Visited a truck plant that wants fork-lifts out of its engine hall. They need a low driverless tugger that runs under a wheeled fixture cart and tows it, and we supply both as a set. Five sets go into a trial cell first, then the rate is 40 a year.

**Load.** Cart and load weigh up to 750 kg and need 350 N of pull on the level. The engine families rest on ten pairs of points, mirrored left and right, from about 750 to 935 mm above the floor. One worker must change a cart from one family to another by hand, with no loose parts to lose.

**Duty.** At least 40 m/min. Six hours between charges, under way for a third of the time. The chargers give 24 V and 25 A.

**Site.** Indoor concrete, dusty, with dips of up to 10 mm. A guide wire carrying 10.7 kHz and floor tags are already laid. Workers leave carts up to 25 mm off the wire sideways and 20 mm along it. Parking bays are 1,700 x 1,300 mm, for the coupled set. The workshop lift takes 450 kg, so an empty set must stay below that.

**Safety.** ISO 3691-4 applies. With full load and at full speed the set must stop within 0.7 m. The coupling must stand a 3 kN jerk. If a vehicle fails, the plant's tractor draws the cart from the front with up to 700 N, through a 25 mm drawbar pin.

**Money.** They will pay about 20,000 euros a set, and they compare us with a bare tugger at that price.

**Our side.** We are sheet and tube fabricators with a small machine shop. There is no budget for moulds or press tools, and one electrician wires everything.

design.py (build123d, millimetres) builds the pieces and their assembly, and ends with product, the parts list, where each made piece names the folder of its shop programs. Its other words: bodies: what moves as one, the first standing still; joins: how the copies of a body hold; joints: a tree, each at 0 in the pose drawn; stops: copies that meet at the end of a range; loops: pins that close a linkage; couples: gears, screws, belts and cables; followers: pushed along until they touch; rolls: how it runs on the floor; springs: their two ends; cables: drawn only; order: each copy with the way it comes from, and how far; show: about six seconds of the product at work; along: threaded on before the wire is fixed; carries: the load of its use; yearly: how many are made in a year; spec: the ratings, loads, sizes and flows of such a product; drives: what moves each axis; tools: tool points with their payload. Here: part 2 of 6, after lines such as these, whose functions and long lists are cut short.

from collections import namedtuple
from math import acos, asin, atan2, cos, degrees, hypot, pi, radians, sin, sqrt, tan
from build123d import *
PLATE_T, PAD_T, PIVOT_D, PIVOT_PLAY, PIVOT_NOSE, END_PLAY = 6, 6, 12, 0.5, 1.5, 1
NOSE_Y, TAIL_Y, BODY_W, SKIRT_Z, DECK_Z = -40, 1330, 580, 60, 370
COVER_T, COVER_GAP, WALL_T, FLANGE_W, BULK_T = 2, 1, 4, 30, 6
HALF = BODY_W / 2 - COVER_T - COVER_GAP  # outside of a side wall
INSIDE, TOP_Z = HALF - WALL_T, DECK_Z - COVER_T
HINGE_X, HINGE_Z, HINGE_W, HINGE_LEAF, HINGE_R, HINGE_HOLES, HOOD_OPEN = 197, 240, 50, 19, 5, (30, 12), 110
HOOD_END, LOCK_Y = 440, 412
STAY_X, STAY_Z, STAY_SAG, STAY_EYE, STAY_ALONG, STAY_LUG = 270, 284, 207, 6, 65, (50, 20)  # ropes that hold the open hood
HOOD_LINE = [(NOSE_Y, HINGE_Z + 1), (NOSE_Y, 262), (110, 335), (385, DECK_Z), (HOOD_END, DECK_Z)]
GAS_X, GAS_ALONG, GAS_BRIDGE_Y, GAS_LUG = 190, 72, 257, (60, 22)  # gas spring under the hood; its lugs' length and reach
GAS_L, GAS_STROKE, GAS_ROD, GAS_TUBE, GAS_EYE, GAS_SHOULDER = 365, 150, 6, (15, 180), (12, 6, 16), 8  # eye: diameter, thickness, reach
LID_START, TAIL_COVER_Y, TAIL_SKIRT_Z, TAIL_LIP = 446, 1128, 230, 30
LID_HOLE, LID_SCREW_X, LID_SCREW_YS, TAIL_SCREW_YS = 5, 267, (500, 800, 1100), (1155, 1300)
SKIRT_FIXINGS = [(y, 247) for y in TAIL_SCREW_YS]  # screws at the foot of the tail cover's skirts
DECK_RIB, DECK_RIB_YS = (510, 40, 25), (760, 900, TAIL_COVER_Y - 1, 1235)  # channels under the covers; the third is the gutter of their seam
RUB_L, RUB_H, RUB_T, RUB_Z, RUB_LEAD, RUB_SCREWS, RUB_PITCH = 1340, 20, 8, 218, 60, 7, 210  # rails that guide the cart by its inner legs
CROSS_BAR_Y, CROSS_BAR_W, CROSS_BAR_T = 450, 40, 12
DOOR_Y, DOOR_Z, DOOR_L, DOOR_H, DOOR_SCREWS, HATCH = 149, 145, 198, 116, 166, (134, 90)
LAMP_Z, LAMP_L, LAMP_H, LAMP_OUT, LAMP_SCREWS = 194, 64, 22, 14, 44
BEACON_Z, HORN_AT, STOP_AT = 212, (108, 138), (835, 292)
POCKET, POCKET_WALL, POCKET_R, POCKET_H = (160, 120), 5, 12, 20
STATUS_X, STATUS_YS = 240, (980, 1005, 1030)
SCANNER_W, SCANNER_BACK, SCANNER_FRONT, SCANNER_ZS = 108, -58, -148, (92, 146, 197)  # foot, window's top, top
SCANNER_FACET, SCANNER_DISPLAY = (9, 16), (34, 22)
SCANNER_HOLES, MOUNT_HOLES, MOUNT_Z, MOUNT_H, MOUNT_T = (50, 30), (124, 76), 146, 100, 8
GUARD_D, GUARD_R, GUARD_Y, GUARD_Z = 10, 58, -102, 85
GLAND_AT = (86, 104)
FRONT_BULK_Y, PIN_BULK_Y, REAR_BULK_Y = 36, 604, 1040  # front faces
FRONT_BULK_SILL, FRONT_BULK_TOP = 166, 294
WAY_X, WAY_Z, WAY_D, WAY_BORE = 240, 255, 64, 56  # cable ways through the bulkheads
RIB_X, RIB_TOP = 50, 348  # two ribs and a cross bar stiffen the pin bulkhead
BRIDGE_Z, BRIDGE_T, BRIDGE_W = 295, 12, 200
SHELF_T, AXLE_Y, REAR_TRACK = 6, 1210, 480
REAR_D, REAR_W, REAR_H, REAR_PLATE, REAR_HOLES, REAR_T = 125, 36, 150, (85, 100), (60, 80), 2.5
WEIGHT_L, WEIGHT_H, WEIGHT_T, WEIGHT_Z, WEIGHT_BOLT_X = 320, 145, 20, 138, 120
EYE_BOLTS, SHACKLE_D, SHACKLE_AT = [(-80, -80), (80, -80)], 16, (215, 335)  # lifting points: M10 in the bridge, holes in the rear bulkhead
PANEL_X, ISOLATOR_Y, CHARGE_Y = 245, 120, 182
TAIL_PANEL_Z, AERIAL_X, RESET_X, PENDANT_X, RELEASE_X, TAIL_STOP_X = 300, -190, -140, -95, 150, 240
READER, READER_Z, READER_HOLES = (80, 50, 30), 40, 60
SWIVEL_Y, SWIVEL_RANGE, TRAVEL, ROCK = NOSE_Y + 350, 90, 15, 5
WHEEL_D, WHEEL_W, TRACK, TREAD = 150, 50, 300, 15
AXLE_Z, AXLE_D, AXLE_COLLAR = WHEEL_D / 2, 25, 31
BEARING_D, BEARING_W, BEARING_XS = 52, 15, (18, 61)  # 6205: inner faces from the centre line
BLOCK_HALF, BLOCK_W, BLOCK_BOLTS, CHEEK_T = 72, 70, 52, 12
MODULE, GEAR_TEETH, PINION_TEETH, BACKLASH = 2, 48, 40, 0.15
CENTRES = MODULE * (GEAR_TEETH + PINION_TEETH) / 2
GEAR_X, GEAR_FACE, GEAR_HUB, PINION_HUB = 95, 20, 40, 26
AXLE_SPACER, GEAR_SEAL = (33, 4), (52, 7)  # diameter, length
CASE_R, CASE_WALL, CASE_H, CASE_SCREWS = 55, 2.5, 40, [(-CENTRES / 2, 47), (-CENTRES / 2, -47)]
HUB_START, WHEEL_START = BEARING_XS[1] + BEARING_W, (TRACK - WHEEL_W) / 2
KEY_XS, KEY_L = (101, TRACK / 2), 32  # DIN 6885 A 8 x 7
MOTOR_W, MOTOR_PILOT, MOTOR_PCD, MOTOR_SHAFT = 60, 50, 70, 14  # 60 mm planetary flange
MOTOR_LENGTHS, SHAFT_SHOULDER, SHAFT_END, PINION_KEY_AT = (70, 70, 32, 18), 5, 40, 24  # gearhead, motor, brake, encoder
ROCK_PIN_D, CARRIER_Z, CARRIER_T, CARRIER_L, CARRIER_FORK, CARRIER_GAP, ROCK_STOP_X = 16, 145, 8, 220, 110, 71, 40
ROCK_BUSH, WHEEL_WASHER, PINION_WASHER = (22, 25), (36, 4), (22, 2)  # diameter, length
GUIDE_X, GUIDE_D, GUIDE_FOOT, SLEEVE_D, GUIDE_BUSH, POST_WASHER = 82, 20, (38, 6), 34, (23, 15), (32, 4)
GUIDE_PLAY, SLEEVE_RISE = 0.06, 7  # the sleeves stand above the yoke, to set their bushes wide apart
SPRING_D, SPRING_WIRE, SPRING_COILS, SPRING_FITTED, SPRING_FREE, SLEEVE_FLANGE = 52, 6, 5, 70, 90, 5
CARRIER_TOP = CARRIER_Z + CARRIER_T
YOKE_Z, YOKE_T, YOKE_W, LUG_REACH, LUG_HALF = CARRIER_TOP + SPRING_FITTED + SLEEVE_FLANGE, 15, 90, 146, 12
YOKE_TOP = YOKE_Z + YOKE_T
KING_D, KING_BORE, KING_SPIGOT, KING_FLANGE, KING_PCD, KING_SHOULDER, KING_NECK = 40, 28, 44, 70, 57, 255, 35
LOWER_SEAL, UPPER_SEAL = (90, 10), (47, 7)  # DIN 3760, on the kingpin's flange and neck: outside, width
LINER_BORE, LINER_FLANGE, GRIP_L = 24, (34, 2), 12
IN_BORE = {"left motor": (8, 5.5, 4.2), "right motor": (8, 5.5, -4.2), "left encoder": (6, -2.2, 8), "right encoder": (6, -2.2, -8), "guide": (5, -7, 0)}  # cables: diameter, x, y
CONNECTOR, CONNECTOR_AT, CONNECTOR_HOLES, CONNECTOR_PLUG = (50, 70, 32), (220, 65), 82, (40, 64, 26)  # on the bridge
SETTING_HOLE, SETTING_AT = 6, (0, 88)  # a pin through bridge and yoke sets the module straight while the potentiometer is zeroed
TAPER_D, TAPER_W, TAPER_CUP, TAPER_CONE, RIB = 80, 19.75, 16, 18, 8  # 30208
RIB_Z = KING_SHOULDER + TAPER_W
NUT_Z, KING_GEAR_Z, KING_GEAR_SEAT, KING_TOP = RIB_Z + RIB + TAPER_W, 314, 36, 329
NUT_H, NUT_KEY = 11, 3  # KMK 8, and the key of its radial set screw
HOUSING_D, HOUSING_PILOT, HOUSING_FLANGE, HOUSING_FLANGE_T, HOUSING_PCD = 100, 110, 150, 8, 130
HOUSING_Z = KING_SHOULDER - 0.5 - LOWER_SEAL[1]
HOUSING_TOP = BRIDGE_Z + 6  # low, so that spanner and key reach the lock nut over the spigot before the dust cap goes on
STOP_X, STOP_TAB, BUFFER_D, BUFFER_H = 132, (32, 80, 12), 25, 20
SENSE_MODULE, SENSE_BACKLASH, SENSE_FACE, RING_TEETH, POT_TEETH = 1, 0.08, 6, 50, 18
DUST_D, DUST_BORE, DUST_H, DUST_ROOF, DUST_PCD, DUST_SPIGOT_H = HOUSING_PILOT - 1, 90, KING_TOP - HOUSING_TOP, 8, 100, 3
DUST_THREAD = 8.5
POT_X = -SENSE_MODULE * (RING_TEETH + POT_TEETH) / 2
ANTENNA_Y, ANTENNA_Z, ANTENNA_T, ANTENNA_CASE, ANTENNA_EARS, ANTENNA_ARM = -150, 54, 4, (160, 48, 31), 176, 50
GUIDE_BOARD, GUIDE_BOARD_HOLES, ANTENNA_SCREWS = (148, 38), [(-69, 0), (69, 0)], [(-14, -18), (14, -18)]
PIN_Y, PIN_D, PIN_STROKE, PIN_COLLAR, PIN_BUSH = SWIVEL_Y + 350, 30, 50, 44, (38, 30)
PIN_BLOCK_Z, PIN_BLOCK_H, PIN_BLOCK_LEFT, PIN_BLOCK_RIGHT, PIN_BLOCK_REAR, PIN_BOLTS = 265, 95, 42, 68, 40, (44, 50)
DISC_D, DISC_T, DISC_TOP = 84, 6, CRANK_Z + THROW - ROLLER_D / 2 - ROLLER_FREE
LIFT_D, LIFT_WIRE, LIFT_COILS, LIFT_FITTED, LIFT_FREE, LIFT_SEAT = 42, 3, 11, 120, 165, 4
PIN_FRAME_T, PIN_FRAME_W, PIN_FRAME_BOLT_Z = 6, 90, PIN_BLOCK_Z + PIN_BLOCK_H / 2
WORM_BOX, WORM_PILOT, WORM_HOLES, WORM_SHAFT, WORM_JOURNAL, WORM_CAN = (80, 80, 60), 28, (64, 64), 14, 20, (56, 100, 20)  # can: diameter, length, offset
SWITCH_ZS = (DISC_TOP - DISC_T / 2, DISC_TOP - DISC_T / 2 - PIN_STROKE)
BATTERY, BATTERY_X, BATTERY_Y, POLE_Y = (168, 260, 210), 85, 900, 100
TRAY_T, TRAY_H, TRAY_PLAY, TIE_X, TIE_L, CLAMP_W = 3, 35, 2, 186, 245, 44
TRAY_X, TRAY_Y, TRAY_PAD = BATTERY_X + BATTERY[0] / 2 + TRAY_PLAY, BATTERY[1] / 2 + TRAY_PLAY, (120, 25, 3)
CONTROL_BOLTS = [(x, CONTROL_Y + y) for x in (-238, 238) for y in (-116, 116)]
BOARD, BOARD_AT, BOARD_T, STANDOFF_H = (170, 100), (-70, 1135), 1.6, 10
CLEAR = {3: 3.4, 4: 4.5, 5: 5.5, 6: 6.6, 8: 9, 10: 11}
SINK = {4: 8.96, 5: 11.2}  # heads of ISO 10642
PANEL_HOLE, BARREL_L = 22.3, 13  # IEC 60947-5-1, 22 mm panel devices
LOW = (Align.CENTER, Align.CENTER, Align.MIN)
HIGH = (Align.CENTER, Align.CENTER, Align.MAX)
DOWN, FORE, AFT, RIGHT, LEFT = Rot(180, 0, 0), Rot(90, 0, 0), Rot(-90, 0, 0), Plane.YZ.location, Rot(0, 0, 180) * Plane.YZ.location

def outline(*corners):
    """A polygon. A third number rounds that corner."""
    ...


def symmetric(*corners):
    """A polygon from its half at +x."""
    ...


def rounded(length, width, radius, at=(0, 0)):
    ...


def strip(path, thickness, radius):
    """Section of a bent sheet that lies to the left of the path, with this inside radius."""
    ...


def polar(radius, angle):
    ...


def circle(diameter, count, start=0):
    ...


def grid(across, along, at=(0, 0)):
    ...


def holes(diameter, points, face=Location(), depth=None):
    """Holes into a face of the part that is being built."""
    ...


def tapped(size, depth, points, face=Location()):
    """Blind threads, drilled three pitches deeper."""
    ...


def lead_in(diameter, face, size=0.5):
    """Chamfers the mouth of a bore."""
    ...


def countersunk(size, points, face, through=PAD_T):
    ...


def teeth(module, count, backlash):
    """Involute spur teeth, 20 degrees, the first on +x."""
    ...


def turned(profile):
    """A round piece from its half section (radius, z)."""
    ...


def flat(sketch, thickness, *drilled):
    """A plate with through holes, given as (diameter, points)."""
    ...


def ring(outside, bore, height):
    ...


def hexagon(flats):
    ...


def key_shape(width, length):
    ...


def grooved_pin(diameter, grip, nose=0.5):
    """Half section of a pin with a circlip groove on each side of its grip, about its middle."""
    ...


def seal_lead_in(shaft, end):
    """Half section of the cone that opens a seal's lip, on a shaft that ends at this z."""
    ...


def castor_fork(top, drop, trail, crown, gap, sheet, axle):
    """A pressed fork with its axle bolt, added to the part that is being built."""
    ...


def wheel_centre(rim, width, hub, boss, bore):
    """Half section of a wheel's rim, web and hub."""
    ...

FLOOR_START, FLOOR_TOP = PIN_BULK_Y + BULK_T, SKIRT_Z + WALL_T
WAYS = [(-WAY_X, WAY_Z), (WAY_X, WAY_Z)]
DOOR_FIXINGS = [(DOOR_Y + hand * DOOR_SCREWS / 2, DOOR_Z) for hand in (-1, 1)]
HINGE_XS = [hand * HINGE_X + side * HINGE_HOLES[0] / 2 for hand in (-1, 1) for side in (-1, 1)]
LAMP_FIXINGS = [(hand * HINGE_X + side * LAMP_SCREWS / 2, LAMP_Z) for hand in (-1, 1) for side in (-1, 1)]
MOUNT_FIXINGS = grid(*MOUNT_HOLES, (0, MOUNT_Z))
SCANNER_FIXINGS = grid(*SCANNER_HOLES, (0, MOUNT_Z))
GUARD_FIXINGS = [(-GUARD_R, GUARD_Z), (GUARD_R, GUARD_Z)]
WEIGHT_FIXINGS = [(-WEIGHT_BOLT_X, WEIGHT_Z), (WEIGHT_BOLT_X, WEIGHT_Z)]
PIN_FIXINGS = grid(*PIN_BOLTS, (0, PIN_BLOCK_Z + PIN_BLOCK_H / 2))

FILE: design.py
READER_FIXINGS = [(-READER_HOLES / 2, 105), (READER_HOLES / 2, 105)]
REAR_FIXINGS = [p for hand in (-1, 1) for p in grid(*REAR_HOLES, (hand * REAR_TRACK / 2, AXLE_Y))]
TIES = [(-TIE_X, BATTERY_Y), (TIE_X, BATTERY_Y)]
TAIL_WEIGHT_FIXINGS = [(x, AXLE_Y) for x, _ in WEIGHT_FIXINGS]
RUB_Y, RUB_FIXINGS = (NOSE_Y + TAIL_Y) / 2, [((k - (RUB_SCREWS - 1) / 2) * RUB_PITCH, 0) for k in range(RUB_SCREWS)]


def pocket_shape(inset=0):
    return rounded(POCKET[0] - 2 * inset, POCKET[1] - 2 * inset, POCKET_R - inset)


def make_left_wall():
    return side_wall(-1)


def make_right_wall():
    return side_wall(1)


def side_wall(hand):
    """Follows the hood in front; behind it a flange turns in under the lids."""
    front, back, bend = NOSE_Y + WALL_T, TAIL_Y - WALL_T, TOP_Z - 2 * WALL_T
    flange = CROSS_BAR_Y + CROSS_BAR_W / 2 + 8
    shape = outline((front, SKIRT_Z), (back, SKIRT_Z), (back, bend), (flange, bend), (flange, bend - 6, 2), (flange - 6, bend - 6, 2), (flange - 6, TOP_Z - 2),
                    *[(y, z - 4, 20) for y, z in HOOD_LINE[3:1:-1]], (front, HOOD_LINE[1][1] - 4))
    corner = [(hand * HALF, bend - 10), (hand * HALF, TOP_Z), (hand * (HALF - FLANGE_W), TOP_Z)][::hand]
    with BuildPart() as wall:
        extrude(Plane.YZ.offset(hand * INSIDE) * shape, hand * WALL_T)
        extrude(Plane.XZ.offset(-back) * strip(corner, WALL_T, WALL_T), back - flange)
        holes(4, [(hand * LID_SCREW_X, y) for y in LID_SCREW_YS + TAIL_SCREW_YS], Pos(0, 0, TOP_Z), WALL_T + 1)
        extrude(Pos(hand * INSIDE, *STOP_AT) * RIGHT * pocket_shape(POCKET_WALL), hand * WALL_T, mode=Mode.SUBTRACT)
        holes(4, SKIRT_FIXINGS, Pos(hand * HALF, 0, 0) * RIGHT)
        holes(5, RUB_FIXINGS, Pos(hand * HALF, RUB_Y, RUB_Z) * RIGHT)
        if hand > 0:  # service hatch
            extrude(Plane.YZ.offset(INSIDE) * rounded(*HATCH, 8, (DOOR_Y, DOOR_Z)), WALL_T, mode=Mode.SUBTRACT)
            holes(4, DOOR_FIXINGS, Pos(HALF, 0, 0) * RIGHT)
    return wall.part


def make_rub_rail():
    """Its bevelled ends lead the cart's legs in; the screws' heads lie 1 under its face."""
    lead = RUB_T / 2 * tan(radians(RUB_LEAD))
    with BuildPart() as rail:
        extrude(Plane.XZ * symmetric((RUB_L / 2 + lead, -RUB_T / 2), (RUB_L / 2 - lead, RUB_T / 2)), RUB_H / 2, both=True)
        with Locations(*[(x, y, RUB_T / 2) for x, y in RUB_FIXINGS]):
            CounterSinkHole(CLEAR[5] / 2, SINK[5] / 2 + 1, RUB_T + 1, 90)
    return rail.part


def make_stop_pocket():
    with BuildPart() as pocket:
        extrude(pocket_shape(), POCKET_H)
        extrude(pocket_shape(POCKET_WALL), POCKET_H, mode=Mode.SUBTRACT)
    return pocket.part


def make_pocket_floor():
    return flat(pocket_shape(POCKET_WALL / 2), WALL_T, (PANEL_HOLE, [(0, 0)]))


def make_nose_plate():
    return flat(symmetric((HALF, SKIRT_Z), (HALF, HINGE_Z - 1)), WALL_T,
                (4, [(x, HINGE_Z - HINGE_HOLES[1]) for x in HINGE_XS]), (CLEAR[4], LAMP_FIXINGS), (8, [(-HINGE_X, LAMP_Z), (HINGE_X, LAMP_Z)]),
                (CLEAR[6], MOUNT_FIXINGS + GUARD_FIXINGS), (16.3, [(0, BEACON_Z)]), (PANEL_HOLE, [HORN_AT]), (12.3, [GLAND_AT]))


def make_tail_plate():
    return flat(symmetric((HALF, SKIRT_Z), (HALF, TOP_Z - WALL_T, 4)), WALL_T,
                (PANEL_HOLE, [(x, TAIL_PANEL_Z) for x in (RESET_X, PENDANT_X, RELEASE_X, TAIL_STOP_X)]), (12.3, [(AERIAL_X, TAIL_PANEL_Z)]))


def bulkhead_shape():
    """Passes under the walls' flanges and carries the deck lid between them."""
    step = HALF - FLANGE_W - 4
    return symmetric((INSIDE, SKIRT_Z), (INSIDE, TOP_Z - 10), (step, TOP_Z - 10), (step, TOP_Z, 3))


def make_front_bulkhead():
    """Open where a driver must reach the nose, and for the gas spring."""
    shape = symmetric((INSIDE, SKIRT_Z), (INSIDE, FRONT_BULK_TOP), (HINGE_X, FRONT_BULK_TOP, 6), (HINGE_X, FRONT_BULK_SILL, 15))
    return flat(shape, BULK_T, (CLEAR[10], WEIGHT_FIXINGS), (20, GUARD_FIXINGS), (16, [LAMP_FIXINGS[0], LAMP_FIXINGS[-1]]), (WAY_D, WAYS[:1]), (STAY_EYE, [(-STAY_X, STAY_Z), (STAY_X, STAY_Z)]))


def make_pin_bulkhead():
    return flat(bulkhead_shape(), BULK_T, (WAY_D, WAYS), (CLEAR[10], PIN_FIXINGS), (12.3, [(0, z) for z in SWITCH_ZS]), (6, READER_FIXINGS))


def make_rear_bulkhead():
    with BuildPart() as plate:
        extrude(bulkhead_shape(), BULK_T)
        holes(WAY_D, WAYS)
        holes(SHACKLE_D, [(hand * SHACKLE_AT[0], SHACKLE_AT[1]) for hand in (-1, 1)])
        extrude(rounded(360, 150, 20, (0, 270)), BULK_T, mode=Mode.SUBTRACT)
    return plate.part


HOUSING_BOLTS, DUST_SCREWS = circle(HOUSING_PCD, 6), circle(DUST_PCD, 3)
CONNECTOR_SCREWS = [(CONNECTOR_AT[0] + hand * CONNECTOR_HOLES / 2, CONNECTOR_AT[1]) for hand in (-1, 1)]


def make_bridge():
    return flat(symmetric((INSIDE, -BRIDGE_W / 2), (INSIDE, BRIDGE_W / 2)), BRIDGE_T,
                (HOUSING_PILOT + 0.4, [(0, 0)]), (CLEAR[8], HOUSING_BOLTS), (4, CONNECTOR_SCREWS), (10, EYE_BOLTS), (SETTING_HOLE, [SETTING_AT]))


def make_stop_tab():
    width, height, thickness = STOP_TAB
    return flat(symmetric((width / 2, -height, 6), (width / 2, 0)), thickness, (6, [(0, YOKE_Z + YOKE_T / 2 - BRIDGE_Z)]))


def make_cross_bar():
    return flat(symmetric((INSIDE, -CROSS_BAR_W / 2), (INSIDE, CROSS_BAR_W / 2)), CROSS_BAR_T)


def make_bulkhead_rib():
    return flat(outline((0, SKIRT_Z), (0, RIB_TOP), (-CROSS_BAR_W, RIB_TOP), (-CROSS_BAR_W, SKIRT_Z, 20)), BULK_T)


def make_floor():
    return flat(symmetric((INSIDE, FLOOR_START), (INSIDE, REAR_BULK_Y)), WALL_T, (CLEAR[8], TIES))


def make_shelf():
    return flat(symmetric((INSIDE, REAR_BULK_Y + BULK_T), (INSIDE, TAIL_Y - WALL_T)), SHELF_T, (CLEAR[8], REAR_FIXINGS), (6, CONTROL_BOLTS), (CLEAR[10], TAIL_WEIGHT_FIXINGS))


def make_service_panel():
    half, depth = HATCH[0] / 2 + 5, INSIDE - PANEL_X + COVER_T
    with BuildPart() as panel:
        extrude(Plane.XZ * strip([(-half, depth), (-half, 0), (half, 0), (half, depth)], COVER_T, COVER_T), HATCH[1] / 2 + 5, both=True)
        holes(PANEL_HOLE, [(ISOLATOR_Y - DOOR_Y, 0), (CHARGE_Y - DOOR_Y, 0)])
    return panel.part


def make_traction_weight():
    return flat(rounded(WEIGHT_L, WEIGHT_H, 15, (0, WEIGHT_Z)), WEIGHT_T, (CLEAR[10], WEIGHT_FIXINGS))


def make_battery_tray():
    """A pan with open corners."""
    across, along = TRAY_X + TRAY_T, TRAY_Y + TRAY_T
    with BuildPart() as tray:
        for plane, half, width in ((Plane.YZ, along, across), (Plane.XZ, across, along)):
            extrude(plane * strip([(-half, TRAY_H), (-half, 0), (half, 0), (half, TRAY_H)], TRAY_T, TRAY_T), width - 4 * TRAY_T, both=True)
    return tray.part


def make_tray_pad():
    """Foam, squeezed by a third; takes up the scatter of the batteries' cases."""
    return flat(rounded(*TRAY_PAD[:2], 2), TRAY_PAD[2])


def make_battery_clamp():
    half = CLAMP_W / 2
    with BuildPart() as clamp:
        extrude(Plane.YZ * strip([(-half, 20), (-half, 0), (half, 0), (half, 20)], TRAY_T, TRAY_T), TIE_X + 16, both=True)
        holes(CLEAR[8], [(-TIE_X, 0), (TIE_X, 0)])
    return clamp.part


READER_SCREWS = [(-READER_HOLES / 2, -45), (READER_HOLES / 2, -45)]


def make_reader_bracket():
    """Aluminium, to keep the reader's field clear of steel."""
    seat = READER_Z + READER[2]
    with BuildPart() as bracket:
        extrude(Plane.YZ * strip([(-70, seat), (0, seat), (0, 118)], ANTENNA_T, WALL_T), READER[0] / 2 + 3, both=True)
        holes(CLEAR[6], READER_FIXINGS, FORE)
        holes(CLEAR[4], READER_SCREWS)
        holes(14, [(0, -45)])
    return bracket.part


# ================================================================ covers and nose fittings
def make_hood():
    with BuildPart() as hood:
        extrude(Plane.YZ * strip(HOOD_LINE[::-1], COVER_T, COVER_T), BODY_W / 2 - COVER_T, both=True)
        holes(CLEAR[4], [(x, HINGE_Z + HINGE_HOLES[1]) for x in HINGE_XS], Pos(0, NOSE_Y, 0) * FORE, COVER_T + 1)
        holes(19.3, [(0, LOCK_Y)], Pos(0, 0, DECK_Z), COVER_T + 1)
    return hood.part


def make_hood_cheek():
    return flat(outline(HOOD_LINE[0], *[(*p, 2 * COVER_T) for p in HOOD_LINE[1:4]], HOOD_LINE[4], (HOOD_END, HINGE_Z + 1, 5)), COVER_T)


def make_stay_lug():
    length, height = STAY_LUG
    return flat(symmetric((8, -height, 6), (length / 2, -3), (length / 2, 0)), WALL_T, (STAY_EYE, [(0, 8 - height)]))


def gas_lug():
    length, reach = GAS_LUG
    return flat(symmetric((10, -reach - 10, 8), (10, -12, 10), (length / 2, -3), (length / 2, 0)), PLATE_T, (5, [(0, -reach)]))


def make_bridge_lug():
    return gas_lug()


def make_hood_lug():
    return gas_lug()


def gas_eye(at, way):
    """A flat eye with its neck along +x or -x, added to the part that is being built."""
    outside, thickness, reach = GAS_EYE
    with Locations((at, 0, 0)):
        Cylinder(outside / 2, thickness)
    with Locations((at + way * reach / 2, 0, 0)):
        Box(reach, 0.8 * outside, thickness)
    holes(6.1, [(at, 0)])


def make_gas_tube():
    start, (outside, length) = GAS_EYE[2], GAS_TUBE
    with BuildPart() as tube:
        revolve(outline((start, 0), (start, outside / 2, 2), (start + length, outside / 2, 1.5), (start + length, GAS_ROD / 2 + 0.1), (start + 6, GAS_ROD / 2 + 0.1), (start + 6, 0)), Axis.X)
        gas_eye(0, 1)
    return tube.part


def make_gas_rod():
    """About its eye."""
    with BuildPart() as rod:
        with Locations(Pos(-GAS_EYE[2], 0, 0) * LEFT):
            Cylinder(GAS_ROD / 2, GAS_L - GAS_STROKE - 2 * GAS_EYE[2] - 8, align=LOW)
        gas_eye(0, -1)
    return rod.part


def make_deck_rib():
    length, width, depth = DECK_RIB
    with BuildPart() as rib:
        extrude(Plane.YZ * strip([(-width / 2, depth), (-width / 2, 0), (width / 2, 0), (width / 2, depth)], COVER_T, COVER_T), length / 2, both=True)
    return rib.part


SEAM_SEAL = (DECK_RIB[0], 30, DECK_RIB[2] - COVER_T)


def make_seam_seal():
    """Lies in the gutter; the two covers squeeze it from 32."""
    return flat(rounded(*SEAM_SEAL[:2], 1), SEAM_SEAL[2])


def make_deck_lid():
    return flat(symmetric((HALF, LID_START, 3), (HALF, TAIL_COVER_Y - 2, 3)), COVER_T, (PIN_D + 6, [(0, PIN_Y)]),
                (LID_HOLE, [(hand * LID_SCREW_X, y) for hand in (-1, 1) for y in LID_SCREW_YS]), (8.2, [(STATUS_X, y) for y in STATUS_YS]))


def make_tail_cover():
    half, back = BODY_W / 2, TAIL_Y + COVER_GAP + COVER_T
    with BuildPart() as cover:
        skirts = strip([(half, TAIL_SKIRT_Z), (half, DECK_Z), (-half, DECK_Z), (-half, TAIL_SKIRT_Z)], COVER_T, COVER_T)
        extrude(Plane.XZ.offset(-TAIL_COVER_Y) * skirts, TAIL_COVER_Y - back + 3 * COVER_T)
        extrude(Plane.YZ * strip([(back, DECK_Z - TAIL_LIP), (back, DECK_Z), (back - 20, DECK_Z)], COVER_T, COVER_T), half - 3 * COVER_T, both=True)
        holes(LID_HOLE, [(hand * LID_SCREW_X, y) for hand in (-1, 1) for y in TAIL_SCREW_YS])
        holes(LID_HOLE, SKIRT_FIXINGS, RIGHT)
    return cover.part


def make_door():
    return flat(rounded(DOOR_L, DOOR_H, 8, (DOOR_Y, DOOR_Z)), COVER_T, (CLEAR[4], DOOR_FIXINGS))


def make_thumb_screw():
    with BuildPart() as screw:
        Cylinder(10, 4, align=LOW)
        holes(3, circle(21, 12))
        Cylinder(2, 8, align=HIGH)
    return screw.part


def hinge_leaf(way):
    """A leaf along -y or +y, under the knuckle's axis, with the knuckle's room still to be cut."""
    with Locations((0, way * (HINGE_LEAF + 1) / 2, -HINGE_R)):
        Box(HINGE_W, HINGE_LEAF - 1, 4, align=LOW)
    holes(CLEAR[4], [(side * HINGE_HOLES[0] / 2, way * HINGE_HOLES[1]) for side in (-1, 1)])


def make_fixed_leaf():
    along, under = Vector(*polar(1, HOOD_OPEN)), Vector(*polar(1, HOOD_OPEN - 90))
    stop = [along * r + under for r in (HINGE_R + 0.5, 12)]
    with BuildPart() as leaf:
        hinge_leaf(-1)
        extrude(Plane.YZ * outline((stop[0].X, stop[0].Y), (stop[1].X, stop[1].Y), (-14, -2), (-HINGE_R, -2)), 6, both=True)  # stop for the open hood
        with Locations(RIGHT):
            Cylinder(HINGE_R + 0.3, HINGE_W / 2 + 0.4, mode=Mode.SUBTRACT)
            Cylinder(HINGE_R, HINGE_W)
            Cylinder(HINGE_R, HINGE_W / 2 + 0.4, mode=Mode.SUBTRACT)
            Cylinder(2.5, HINGE_W)
    return leaf.part


def make_hood_leaf():
    with BuildPart() as leaf:
        hinge_leaf(1)
        with Locations(*[Pos(side * HINGE_W / 2, 0, 0) * RIGHT for side in (-1, 1)]):
            Cylinder(HINGE_R + 0.3, HINGE_W / 2, mode=Mode.SUBTRACT)
        with Locations(RIGHT):
            Cylinder(HINGE_R, HINGE_W / 2)
            Hole(2.55)
    return leaf.part


def make_lock_barrel():
    return turned([(6.55, 2.5), (10, 2.5), (11.5, 1), (11.5, 0), (9.5, 0), (9.5, -14), (6.55, -14)])


def make_lock_cam():
    grip = COVER_T + CROSS_BAR_T + 0.6  # room for weld and coat
    with BuildPart() as cam:
        with Locations((0, 0, 2.5)):
            Cylinder(6.5, grip + 2.5, align=HIGH)
            Box(1.5, 8, 8, mode=Mode.SUBTRACT)  # key slot
        extrude(Pos(0, 0, -grip) * rounded(16, 43, 7, (0, 13.5)), -2)
    return cam.part


def make_panel_nut(size, flats, height):
    return flat(hexagon(flats), height, (size, [(0, 0)]))


def make_panel_device(head, rise, barrel, length):
    """A lamp, button, buzzer, gland or socket with a round head and a threaded barrel."""
    return turned([(0, rise), (head / 2, rise, min(rise, head / 2) * 0.6), (head / 2, 0), (barrel / 2, 0), (barrel / 2, -length), (0, -length)])


def make_gland():
    with BuildPart() as gland:
        extrude(hexagon(15), 5)
        revolve(Plane.XZ * outline((0, 14), (7, 14, 4), (7, 0), (6, 0), (6, -9), (0, -9)), Axis.Z)
        Hole(3.6)
    return gland.part


def make_switch_collar():
    """Holds its knob captive; the contact block snaps into the groove behind the thread."""
    groove = [(11, -BARREL_L), (10.5, -BARREL_L), (10.5, -BARREL_L - 2), (11, -BARREL_L - 2), (11, -BARREL_L - 3), (10, -BARREL_L - 4), (0, -BARREL_L - 4)]
    return turned([(9.1, 8), (14.75, 8, 1.2), (14.75, 0), (11, 0), *groove, (0, 1), (10.5, 1), (10.5, 4), (9.1, 4)])


KNOB_STEM = [(9, 4), (10.4, 4), (10.4, 1.2), (0, 1.2)]


def make_mushroom():
    return turned([(0, 30), (20, 30, 9), (20, 15, 1.5), (9, 15), *KNOB_STEM])


def make_isolator_knob():
    with BuildPart() as knob:
        revolve(Plane.XZ * outline((0, 14), (22, 14), (22, 8.2), (9, 8.2), *KNOB_STEM), Axis.Z)
        extrude(Pos(0, 0, 14) * rounded(10, 44, 4), 16)
    return knob.part


def make_contact_block(width, length, depth):
    with BuildPart() as block:
        extrude(rounded(width, length, 2), -depth)
        revolve(Plane.XZ * outline((0, 0), (10.5, 0), (10.5, -2), (11.1, -2), (11.1, -4), (0, -4)), Axis.Z, mode=Mode.SUBTRACT)  # catch
        holes(6, grid(width / 2, length - 12), Pos(0, 0, -depth), 2)  # terminal screws
    return block.part


def make_marker_lamp():
    with BuildPart() as lamp:
        extrude(key_shape(LAMP_H, LAMP_L), LAMP_OUT)
        fillet(lamp.edges().group_by(Axis.Z)[-1], 8)
        holes(4, [(-LAMP_SCREWS / 2, 0), (LAMP_SCREWS / 2, 0)], depth=8)
    return lamp.part


def make_scanner_mount():
    with BuildPart() as mount:
        extrude(rounded(MOUNT_HOLES[0] + 20, MOUNT_H, 8, (0, MOUNT_Z)), MOUNT_T)
        holes(CLEAR[6], MOUNT_FIXINGS)
        countersunk(5, [(x, -y) for x, y in SCANNER_FIXINGS], DOWN, MOUNT_T)
    return mount.part


def make_scanner_housing():
    _, under, top = SCANNER_ZS
    half = SCANNER_W / 2
    with BuildPart() as housing:
        plan = symmetric((half - 22, SCANNER_FRONT, 30), (half, SCANNER_FRONT + 12, 12), (half, SCANNER_BACK, 4))
        extrude(Pos(0, 0, under) * plan, top - under)
        extrude(Plane.YZ * outline((SCANNER_FRONT - 1, top - 12), (SCANNER_FRONT + 24, top + 1), (SCANNER_FRONT - 1, top + 1)), half, both=True, mode=Mode.SUBTRACT)
        for hand in (-1, 1):  # facets along the shoulders
            facet = outline((hand * (half - SCANNER_FACET[0]), top), (hand * half, top - SCANNER_FACET[1]), (hand * half, top))
            extrude(Plane.XZ * facet, -2 * SCANNER_FRONT, both=True, mode=Mode.SUBTRACT)
        with Locations((0, SCANNER_FRONT + 20, top)):  # display and its three lamps
            Box(*SCANNER_DISPLAY, 12, mode=Mode.SUBTRACT)
        with Locations(*[(x, SCANNER_FRONT + 24, top - 6) for x in (-10, 0, 10)]):
            Cylinder(2.5, 2, align=LOW)
    return housing.part


def make_scanner_optics():
    foot, under, top = SCANNER_ZS
    back = NOSE_Y - MOUNT_T
    with BuildPart() as optics:
        with Locations((0, GUARD_Y, foot)):
            Cone(36, 44, under - foot, align=LOW)
        side = outline((back, foot + 4), (back, top - 8), (SCANNER_BACK, top - 8), (SCANNER_BACK, under), (SCANNER_BACK - 16, under), (SCANNER_BACK - 16, foot + 4))
        extrude(Plane.YZ * side, SCANNER_W / 2 - 4, both=True)
        holes(5, SCANNER_FIXINGS, Pos(0, back, 0) * FORE, 9.5)
    return optics.part


def make_scanner_guard():
    reach = NOSE_Y - GUARD_Y
    with BuildPart() as guard:
        with BuildLine() as path:
            Line((-GUARD_R, 0), (-GUARD_R, -reach))
            ThreePointArc((-GUARD_R, -reach), (0, -reach - GUARD_R), (GUARD_R, -reach))
            Line((GUARD_R, -reach), (GUARD_R, 0))
        with BuildSketch(Plane.XZ):
            with Locations((-GUARD_R, 0)):
                Circle(GUARD_D / 2)
        sweep(path=path.line)
        tapped(6, 15, [(-GUARD_R, 0), (GUARD_R, 0)], AFT)
    return guard.part


def make_grommet():
    r, lip = WAY_D / 2, WAY_D / 2 + 4
    return turned([(WAY_BORE / 2, -3), (lip, -3), (lip, 0), (r, 0), (r, BULK_T), (lip, BULK_T), (lip, BULK_T + 3), (WAY_BORE / 2, BULK_T + 3)])


def make_rear_bracket():
    with BuildPart() as bracket:
        castor_fork(0, REAR_H - REAR_D / 2, 0, 28, REAR_W + 8, REAR_T, 10)
        extrude(rounded(*REAR_PLATE, 8), -REAR_T)
        holes(CLEAR[8], grid(*REAR_HOLES), depth=REAR_T + 1)
    return bracket.part


def make_rear_centre():
    return turned(wheel_centre(REAR_D - 30, REAR_W, REAR_W + 7.6, 26, 10.2))


# ================================================================ drive module
BLOCK_FIXINGS, MOTOR_FIXINGS = grid(BLOCK_BOLTS, BLOCK_BOLTS), circle(MOTOR_PCD, 4, 45)
RELIEF_D, RELIEF_X = 44, BEARING_XS[0] - 3  # clears the inner ring, so that the shoulder bears on the outer one
AXLE_END = WHEEL_START + WHEEL_W - 1
_r, _in, _out = AXLE_D / 2 + 0.005, BEARING_XS[0] + BEARING_W, BEARING_XS[1]  # bearing seats k6
AXLE = [(0, BEARING_XS[0] - 1), (_r - 1, BEARING_XS[0] - 1), (_r, BEARING_XS[0]), (_r, _in), (AXLE_COLLAR / 2, _in), (AXLE_COLLAR / 2, _out), (_r, _out),
        (_r, HUB_START), (_r - 0.02, HUB_START + 1), (_r - 0.02, AXLE_END - 1), (_r - 1, AXLE_END), (0, AXLE_END)]


def make_axle_housing():
    """Both axles' bearings, and between them the bore that it rocks on."""
    with BuildPart() as block:
        Box(2 * BLOCK_HALF, BLOCK_W, BLOCK_W)
        for turn in (RIGHT, LEFT):
            face = turn * Pos(0, 0, BLOCK_HALF)
            holes(BEARING_D, [(0, 0)], face, BLOCK_HALF - BEARING_XS[0])
            holes(RELIEF_D, [(0, 0)], face, BLOCK_HALF - RELIEF_X)
            lead_in(BEARING_D, face, 0.8)
            tapped(8, 18, BLOCK_FIXINGS, face)
        holes(ROCK_BUSH[0], [(0, 0)], FORE)
        for turn in (FORE, AFT):
            lead_in(ROCK_BUSH[0], turn * Pos(0, 0, BLOCK_W / 2))
    return block.part


def make_axle():
    with BuildPart() as axle:
        revolve(Plane.XZ * outline(*AXLE), Axis.Z)
        tapped(10, 24, [(0, 0)], Pos(0, 0, AXLE_END))
        for z in KEY_XS:
            extrude(Pos(AXLE_D / 2 - 4, 0, z) * Rot(0, 90, 0) * key_shape(8, KEY_L), 5, mode=Mode.SUBTRACT)
    return axle.part


def case_shape(inset=0):
    with BuildSketch() as sketch:
        with Locations((-CENTRES / 2, 0)):
            SlotCenterToCenter(CENTRES, 2 * (CASE_R - inset))
    return sketch.sketch


def make_motor_plate():
    """Centred on the outer bearing, which it holds in; carries the gearmotor."""
    with BuildPart() as plate:
        extrude(case_shape(), CHEEK_T)
        holes(RELIEF_D, [(0, 0)])
        holes(BEARING_D, [(0, 0)], depth=HUB_START - BLOCK_HALF + 0.1)
        holes(MOTOR_PILOT + 0.04, [(-CENTRES, 0)])
        lead_in(BEARING_D, DOWN)
        lead_in(MOTOR_PILOT + 0.04, Pos(-CENTRES, 0) * DOWN)
        holes(CLEAR[8], BLOCK_FIXINGS)
        holes(CLEAR[5], MOTOR_FIXINGS, Pos(-CENTRES, 0))
        holes(4, CASE_SCREWS)
    return plate.part


def make_gear_case():
    """A seal, pressed in from inside, runs on the gear's hub."""
    outside, width = GEAR_SEAL
    with BuildPart() as case:
        extrude(case_shape(), CASE_H)
        extrude(case_shape(CASE_WALL), CASE_H - CASE_WALL, mode=Mode.SUBTRACT)
        with Locations(*CASE_SCREWS):
            Cylinder(6.5, CASE_H, align=LOW)
        with Locations((0, 0, CASE_H)):
            Cylinder(outside / 2 + 4, width + 1, align=HIGH)
        with Locations((0, 0, CASE_H - 1)):
            Cylinder(outside / 2, width, align=HIGH, mode=Mode.SUBTRACT)
        lead_in(outside, Pos(0, 0, CASE_H - 1 - width) * DOWN)
        countersunk(4, CASE_SCREWS, Pos(0, 0, CASE_H), CASE_H)
        holes(GEAR_HUB + 4, [(0, 0)])
    return case.part


SPACER = [(AXLE_D / 2 + 0.1, 0), (AXLE_SPACER[0] / 2, 0), (AXLE_SPACER[0] / 2, AXLE_SPACER[1]), (AXLE_D / 2 + 0.1, AXLE_SPACER[1])]


def make_axle_spacer():
    """Between the bearing's inner ring and the gear's wider hub."""
    return turned(SPACER)


def gear_blank(count, bore, hub, start, rim, end):
    """Half section of a drive gear before hobbing. rim: where its teeth begin and end. A seal runs on a hub that goes on beyond them."""
    tip = MODULE * (count + 2) / 2
    top = [(hub / 2, rim[1]), *seal_lead_in(hub, end)] if end > rim[1] else []
    return [(bore / 2 + 0.5, start), (hub / 2, start), (hub / 2, rim[0]), (tip, rim[0]), (tip, rim[1]), *top, (bore / 2 + 0.5, end), (bore / 2, end - 0.5), (bore / 2, start + 0.5)]


GEAR_RIM, PINION_RIM = (GEAR_X, GEAR_X + GEAR_FACE), (GEAR_X - 1, GEAR_X + GEAR_FACE + 1)
GEAR = gear_blank(GEAR_TEETH, AXLE_D, GEAR_HUB, HUB_START + AXLE_SPACER[1], GEAR_RIM, WHEEL_START)
PINION = gear_blank(PINION_TEETH, MOTOR_SHAFT, PINION_HUB, BLOCK_HALF + SHAFT_SHOULDER, PINION_RIM, PINION_RIM[1])
GEAR_KEYWAY, PINION_KEYWAY = (8, AXLE_D / 2 + 3.3), (5, MOTOR_SHAFT / 2 + 2.3)  # DIN 6885: width, reach from the axis


def keyway(width, reach):
    with Locations((reach / 2, 0, 0)):
        Box(reach, width, 2 * TRACK, mode=Mode.SUBTRACT)


def drive_gear(blank, count, key):
    with BuildPart() as gear:
        revolve(Plane.XZ * outline(*blank), Axis.Z)
        extrude(teeth(MODULE, count, BACKLASH), TRACK, mode=Mode.INTERSECT)
        keyway(*key)
    return gear.part


def make_axle_gear():
    return drive_gear(GEAR, GEAR_TEETH, GEAR_KEYWAY)


def make_pinion():
    return drive_gear(PINION, PINION_TEETH, PINION_KEYWAY)


def make_drive_centre():
    with BuildPart() as centre:
        revolve(Plane.XZ * outline(*wheel_centre(WHEEL_D - 2 * TREAD, WHEEL_W, WHEEL_W, 50, AXLE_D)), Axis.Z)
        keyway(*GEAR_KEYWAY)
    return centre.part


def make_gearhead():
    with BuildPart() as head:
        extrude(rounded(MOTOR_W, MOTOR_W, 5), -14)
        Cylinder(MOTOR_W / 2 - 1, MOTOR_LENGTHS[0], align=HIGH)
        extrude(Pos(0, 0, -MOTOR_LENGTHS[0]) * rounded(MOTOR_W, MOTOR_W, 5), 12)
        Cylinder(MOTOR_PILOT / 2, 3, align=LOW)
        holes(17.1, [(0, 0)], depth=24.1)
        holes(5, MOTOR_FIXINGS, depth=10)
    return head.part


def make_motor():
    with BuildPart() as motor:
        extrude(rounded(MOTOR_W, MOTOR_W, 10), -MOTOR_LENGTHS[1])
        extrude(Pos(0, MOTOR_W / 2, -MOTOR_LENGTHS[1] + 20) * AFT * rounded(20, 22, 3), 10)  # power socket
    return motor.part


def make_motor_brake():
    return turned([(0, 0), (28, 0), (28, -MOTOR_LENGTHS[2], 2), (0, -MOTOR_LENGTHS[2])])


def make_motor_encoder():
    with BuildPart() as encoder:
        Cylinder(22, MOTOR_LENGTHS[3], align=HIGH)
        with Locations(Pos(0, 20, -MOTOR_LENGTHS[3] / 2) * AFT):  # M12 socket for brake and encoder
            Cylinder(6, 12, align=LOW)
    return encoder.part


def make_motor_shaft():
    r = MOTOR_SHAFT / 2 - 0.005
    with BuildPart() as shaft:
        revolve(Plane.XZ * outline((0, -24), (8.5, -24), (8.5, SHAFT_SHOULDER), (r, SHAFT_SHOULDER), (r, SHAFT_END - 0.5), (r - 0.5, SHAFT_END), (0, SHAFT_END)), Axis.Z)
        extrude(Pos(MOTOR_SHAFT / 2 - 3, 0, PINION_KEY_AT) * Rot(0, 90, 0) * key_shape(5, 20), 4, mode=Mode.SUBTRACT)
        holes(5, [(0, 0)], Pos(0, 0, SHAFT_END), 13)
    return shaft.part


ROCK_GRIP = CARRIER_GAP + 2 * CARRIER_T + END_PLAY


def make_rock_pin():
    return turned(grooved_pin(ROCK_PIN_D, ROCK_GRIP))

def make_carrier(thickness=CARRIER_T):
    """Two cheeks under it straddle the axle housing. Its top is faced after welding, so that both posts stand parallel."""
    half = CARRIER_GAP / 2 + 2 * CARRIER_T
    shape = symmetric((CARRIER_FORK / 2 + CARRIER_T, -half, 10), (CARRIER_L / 2, -SPRING_D / 2, 15), (CARRIER_L / 2, SPRING_D / 2, 15), (CARRIER_FORK / 2 + CARRIER_T, half, 10))
    return flat(shape, thickness, (CLEAR[8], [(-GUIDE_X, 0), (GUIDE_X, 0)]), (8, [(-ROCK_STOP_X, 0), (ROCK_STOP_X, 0)]), (5, ANTENNA_SCREWS))


def make_carrier_cheek():
    return flat(symmetric((24, -22, 12), (CARRIER_FORK / 2, 10, 10), (CARRIER_FORK / 2, CARRIER_Z - AXLE_Z)), CARRIER_T, (ROCK_PIN_D + 0.03, [(0, 0)]))


SLEEVE_TOP = YOKE_TOP + SLEEVE_RISE
GUIDE_L = SLEEVE_TOP + TRAVEL - CARRIER_TOP


def guide_post(stock=0):
    """Half section of a post on its foot; stock is left for grinding."""
    r, (foot, high) = (GUIDE_D - GUIDE_PLAY) / 2 + stock, GUIDE_FOOT
    return [(0, 0), (foot / 2 - 0.5, 0), (foot / 2, 0.5), (foot / 2, high), (r, high), (r, GUIDE_L - 1 - stock), (r - 1 - stock, GUIDE_L), (0, GUIDE_L)]


def make_guide_post():
    """Its bolt has play in the carrier and is tightened once both posts run free in their bushes."""
    with BuildPart() as post:
        revolve(Plane.XZ * outline(*guide_post()), Axis.Z)
        tapped(8, 15, [(0, 0)], DOWN)
        tapped(6, 11, [(0, 0)], Pos(0, 0, GUIDE_L))
    return post.part


def make_post_washer():
    """The droop stop."""
    return ring(POST_WASHER[0], CLEAR[6], POST_WASHER[1])


SLEEVE_DROP = YOKE_Z - CARRIER_TOP - GUIDE_FOOT[1] - TRAVEL  # its lower end is the bump stop
_r, _bore, _top = SLEEVE_D / 2, GUIDE_BUSH[0] / 2, SLEEVE_TOP - YOKE_Z
SLEEVE = [(_bore + 0.5, -SLEEVE_DROP), (_r, -SLEEVE_DROP), (_r + 1, 1 - SLEEVE_DROP), (_r + 1, -SLEEVE_FLANGE), (SPRING_D / 2, -SLEEVE_FLANGE), (SPRING_D / 2, 0), (_r + 0.02, 0),
          (_r + 0.02, YOKE_T), (_r - 0.5, YOKE_T + 1), (_r - 0.5, _top), (_bore + 0.5, _top), (_bore, _top - 0.5), (_bore, 0.5 - SLEEVE_DROP)]


def make_guide_sleeve():
    return turned(SLEEVE)


def make_suspension_spring():
    return ring(SPRING_D, SPRING_D - 2 * SPRING_WIRE, SPRING_FITTED)


KING_BOLTS = circle(KING_PCD, 6)


def make_yoke():
    """Its tail is the lug that meets the swivel stops."""
    end, half = GUIDE_X + SLEEVE_D / 2 + YOKE_T, YOKE_W / 2
    shape = symmetric((40, -half, 20), (end, -30, 30), (end, 30, 30), (LUG_HALF, half + 10, 15), (LUG_HALF, LUG_REACH, 4))
    with BuildPart() as yoke:
        extrude(shape, YOKE_T)
        holes(KING_SPIGOT + 0.04, [(0, 0)])
        lead_in(KING_SPIGOT + 0.04, Pos(0, 0, YOKE_T))
        holes(SLEEVE_D, [(-GUIDE_X, 0), (GUIDE_X, 0)])
        holes(CLEAR[6], KING_BOLTS)
        holes(SETTING_HOLE, [SETTING_AT])
    return yoke.part


_r, _bore, _seat, _neck, _gear_top = KING_D / 2, KING_BORE / 2, KING_GEAR_SEAT / 2 + 0.04, KING_NECK / 2, KING_GEAR_Z + SENSE_FACE
KINGPIN = [(_bore + 1, YOKE_Z + 1), (KING_SPIGOT / 2 - 1, YOKE_Z + 1), (KING_SPIGOT / 2, YOKE_Z + 2), (KING_SPIGOT / 2, YOKE_TOP), (KING_FLANGE / 2, YOKE_TOP),
           *seal_lead_in(KING_FLANGE, KING_SHOULDER - 1), (25, KING_SHOULDER - 1), (25, KING_SHOULDER), (_r, KING_SHOULDER), (_r, KING_GEAR_Z - 1.2),
           (_r - 1.2, KING_GEAR_Z), (_seat, KING_GEAR_Z), (_seat, _gear_top), (_neck, _gear_top + 0.5), *seal_lead_in(KING_NECK, KING_TOP), (_bore, KING_TOP), (_bore, YOKE_Z + 2)]


def make_kingpin():
    """Hollow for the cables; M40 x 1.5 above the bearings. The seals run on its flange and neck."""
    with BuildPart() as pin:
        revolve(Plane.XZ * outline(*KINGPIN), Axis.Z)
        holes(6, KING_BOLTS, Pos(0, 0, YOKE_TOP))
    return pin.part


LINER_Z = YOKE_Z + 1 - LINER_FLANGE[1]
_r, _bore = KING_BORE / 2 + 0.03, LINER_BORE / 2
LINER = [(_bore + 0.5, LINER_Z), (LINER_FLANGE[0] / 2, LINER_Z), (LINER_FLANGE[0] / 2, YOKE_Z + 1), (_r, YOKE_Z + 1), (_r, KING_TOP - 0.5), (_r - 0.5, KING_TOP),
         (_bore + 1, KING_TOP), (_bore, KING_TOP - 2), (_bore, LINER_Z + 0.5)]


def make_kingpin_liner():
    return turned(LINER)


def make_cable_grip():
    """Holds the cables in the foot of the kingpin: the arches below it take the suspension, the loops above it the steering."""
    with BuildPart() as grip:
        Cylinder(LINER_BORE / 2 + 0.2, GRIP_L, align=LOW)
        for d, x, y in IN_BORE.values():
            holes(d, [(x, y)])
    return grip.part


_r, _bore, _under, _seal, _top = HOUSING_D / 2, TAPER_D / 2 - 0.02, BRIDGE_Z - HOUSING_FLANGE_T, LOWER_SEAL[0] / 2, HOUSING_TOP + DUST_SPIGOT_H  # cup seats P7
_pilot, _spigot, _sealed = HOUSING_PILOT / 2, DUST_BORE / 2 - 0.03, HOUSING_Z + LOWER_SEAL[1]
HOUSING = [(_seal + 0.5, HOUSING_Z), (_r - 1, HOUSING_Z), (_r, HOUSING_Z + 1), (_r, _under), (HOUSING_FLANGE / 2, _under), (HOUSING_FLANGE / 2, BRIDGE_Z), (_pilot, BRIDGE_Z),
           (_pilot, HOUSING_TOP - 1), (_pilot - 1, HOUSING_TOP), (_spigot, HOUSING_TOP), (_spigot, _top - 0.5), (_spigot - 0.5, _top), (_bore + 1, _top), (_bore, _top - 1),
           (_bore, RIB_Z + RIB), (_bore - 5, RIB_Z + RIB), (_bore - 5, RIB_Z), (_bore, RIB_Z), (_bore, _sealed + 1), (_bore + 1, _sealed), (_seal, _sealed), (_seal, HOUSING_Z + 0.5)]
NIPPLE = Pos(0, HOUSING_D / 2, RIB_Z + RIB / 2) * AFT


def make_swivel_housing():
    with BuildPart() as housing:
        revolve(Plane.XZ * outline(*HOUSING), Axis.Z)
        holes(8, HOUSING_BOLTS, Pos(0, 0, BRIDGE_Z))
        tapped(4, DUST_THREAD, DUST_SCREWS, Pos(0, 0, HOUSING_TOP))
        holes(6, [(0, 0)], NIPPLE, 17)
    return housing.part


def make_grease_nipple():
    with BuildPart() as nipple:
        extrude(hexagon(7), 3)
        revolve(Plane.XZ * outline((0, -5), (3, -5), (3, 3), (2, 6), (3.2, 8), (2.2, 10.5), (0, 10.5)), Axis.Z)
    return nipple.part


def make_wheel_washer():
    """The key carries the torque; the bolt only keeps the wheel on."""
    return ring(WHEEL_WASHER[0], CLEAR[10], WHEEL_WASHER[1])


def make_pinion_washer():
    return ring(PINION_WASHER[0], CLEAR[5], PINION_WASHER[1])


TAPER_SLOPE = tan(radians(14))


def make_taper_cup():
    return turned([(32.4, 0), (TAPER_D / 2, 0, 1.5), (TAPER_D / 2, TAPER_CUP), (32.4 + TAPER_CUP * TAPER_SLOPE, TAPER_CUP)])


def make_taper_cone():
    """Inner ring with its rollers and cage."""
    low = TAPER_W - TAPER_CONE
    return turned([(KING_D / 2, low), (32.35 + low * TAPER_SLOPE, low), (32.35 + TAPER_CUP * TAPER_SLOPE, TAPER_CUP), (29, TAPER_CUP + 1.5), (29, TAPER_W), (KING_D / 2, TAPER_W, 1.5)])


def make_shaft_nut():
    with BuildPart() as nut:
        revolve(Plane.XZ * outline((KING_D / 2, 0), (25, 0), (29, 2), (29, NUT_H), (KING_D / 2, NUT_H)), Axis.Z)
        with PolarLocations(29, 4):
            Box(5, 6, 3 * NUT_H, mode=Mode.SUBTRACT)
        extrude(Rot(0, 0, 45) * Pos(29, 0, NUT_H / 2) * RIGHT * hexagon(NUT_KEY), -NUT_KEY, mode=Mode.SUBTRACT)  # socket of the set screw
    return nut.part


def sense_blank(count, bore, face):
    tip = SENSE_MODULE * (count + 2) / 2
    return [(bore / 2 + 0.3, 0), (tip, 0), (tip, face), (bore / 2, face), (bore / 2, 0.3)]


SWIVEL_GEAR, SENSOR_PINION = sense_blank(RING_TEETH, KING_GEAR_SEAT, SENSE_FACE), sense_blank(POT_TEETH, 6, SENSE_FACE)


def sense_gear(blank, count):
    with BuildPart() as gear:
        revolve(Plane.XZ * outline(*blank), Axis.Z)
        extrude(teeth(SENSE_MODULE, count, SENSE_BACKLASH), SENSE_FACE, mode=Mode.INTERSECT)
    return gear.part


def make_swivel_gear():
    return sense_gear(SWIVEL_GEAR, RING_TEETH)


def make_sensor_pinion():
    return sense_gear(SENSOR_PINION, POT_TEETH)


_r, _bore, _seal = DUST_D / 2, DUST_BORE / 2, UPPER_SEAL[0] / 2
DUST_CAP = [(_bore + 0.5, 0), (_r, 0), (_r, DUST_H - 0.5), (_r - 0.5, DUST_H), (_seal + 0.5, DUST_H), (_seal, DUST_H - 0.5), (_seal, DUST_H - UPPER_SEAL[1]),
            (_seal - 3, DUST_H - UPPER_SEAL[1]), (_seal - 3, DUST_H - DUST_ROOF), (_bore, DUST_H - DUST_ROOF), (_bore, 0.5)]


def make_dust_cap():
    """Centred on the housing's spigot, it sets the centres of the sensor's gears. The potentiometer screws into it."""
    with BuildPart() as cap:
        revolve(Plane.XZ * outline(*DUST_CAP), Axis.Z)
        holes(CLEAR[4], DUST_SCREWS)
        holes(10, [(POT_X, 0)])
    return cap.part


def make_potentiometer():
    return turned([(3.07, -7), (5, -7), (5, 0), (11, 0), (11, 26, 1), (0, 26), (0, 2.1), (3.07, 2.1)])


def make_potentiometer_shaft():
    end = KING_GEAR_Z - KING_TOP
    return turned([(0, 2), (3.02, 2), (3.02, end + 0.5), (2.5, end), (0, end)])  # knurled end


def make_module_plug():
    return flat(rounded(*CONNECTOR_PLUG[:2], 2), CONNECTOR_PLUG[2])


ANTENNA_FACE = Pos(0, ANTENNA_Y, ANTENNA_Z) * FORE
ANTENNA_FIXINGS = [(-ANTENNA_EARS / 2, 0), (ANTENNA_EARS / 2, 0)]


def make_antenna_bracket():
    """Reaches over the front motor and down to 30 above the floor; aluminium."""
    half, low, top = ANTENNA_CASE[1] / 2, ANTENNA_Z - ANTENNA_CASE[1] / 2, CARRIER_TOP + ANTENNA_T
    with BuildPart() as bracket:
        extrude(Plane.YZ * strip([(-8, top), (ANTENNA_Y, top), (ANTENNA_Y, low)], ANTENNA_T, WALL_T), ANTENNA_ARM / 2, both=True)
        extrude(ANTENNA_FACE * rounded(ANTENNA_EARS + 16, 2 * half, 4), -ANTENNA_T)
        holes(CLEAR[5], ANTENNA_SCREWS)
        holes(4, ANTENNA_FIXINGS, ANTENNA_FACE, ANTENNA_T + 1)
        holes(3, GUIDE_BOARD_HOLES, ANTENNA_FACE, ANTENNA_T + 1)
    return bracket.part


def make_antenna_case():
    length, width, depth = ANTENNA_CASE
    with BuildPart() as case:
        extrude(rounded(length, width, 4), depth)
        extrude(rounded(ANTENNA_EARS + 14, 14, 6), depth)
        extrude(rounded(length - 5, width - 5, 2), depth - 2.5, mode=Mode.SUBTRACT)
        holes(CLEAR[4], ANTENNA_FIXINGS)
        with Locations((0, width / 2, 0)):  # notch for the cable
            Box(7, 8, 2 * 22, mode=Mode.SUBTRACT)
    return case.part


def make_guide_board():
    return flat(rounded(*GUIDE_BOARD, 2), BOARD_T, (3.2, GUIDE_BOARD_HOLES))


def make_standoff():
    with BuildPart() as standoff:
        extrude(hexagon(5.5), STANDOFF_H)
        Cylinder(1.5, 5, align=HIGH)
        holes(3, [(0, 0)], Pos(0, 0, STANDOFF_H), 7)
    return standoff.part


# ================================================================ tow pin
PIN_TOP = DECK_Z + PIN_STROKE
PIN_FRAME_FIXINGS, WORM_FIXINGS = [(-20, PIN_FRAME_BOLT_Z), (20, PIN_FRAME_BOLT_Z)], grid(*WORM_HOLES)


def tow_pin(stock=0):
    """Half section of the raised pin; its collar stops under the housing."""
    r = PIN_D / 2 - 0.015 + stock
    return [(0, DISC_TOP), (PIN_COLLAR / 2 - 0.5, DISC_TOP), (PIN_COLLAR / 2, DISC_TOP + 0.5), (PIN_COLLAR / 2, PIN_BLOCK_Z), (r, PIN_BLOCK_Z), (r, PIN_TOP - 2 - stock), (r - 2 - stock, PIN_TOP), (0, PIN_TOP)]


def make_tow_pin():
    with BuildPart() as pin:
        revolve(Plane.XZ * outline(*tow_pin()), Axis.Z)
        tapped(8, 18, [(0, 0)], Pos(0, 0, DISC_TOP) * DOWN)
    return pin.part


_seat = LIFT_D / 2 - LIFT_WIRE - 0.5
DISC = [(CLEAR[8] / 2, 0), (DISC_D / 2 - 0.5, 0), (DISC_D / 2, -0.5), (DISC_D / 2, -DISC_T), (_seat, -DISC_T), (_seat, -DISC_T - 5), (_seat - 1, -DISC_T - 6), (CLEAR[8] / 2, -DISC_T - 6)]
SPRING_SEAT = [(0, 0), (LIFT_D / 2 + 1, 0), (LIFT_D / 2 + 1, LIFT_SEAT), (_seat, LIFT_SEAT), (_seat, LIFT_SEAT + 19), (_seat - 1, LIFT_SEAT + 20), (0, LIFT_SEAT + 20)]


def make_pin_disc():
    """The roller presses on it, the spring lifts it and the switches see its rim."""
    return turned(DISC)


def make_spring_seat():
    with BuildPart() as seat:
        revolve(Plane.XZ * outline(*SPRING_SEAT), Axis.Z)
        Hole(3)
    return seat.part


def make_lift_spring():
    return ring(LIFT_D, LIFT_D - 2 * LIFT_WIRE, LIFT_FITTED)
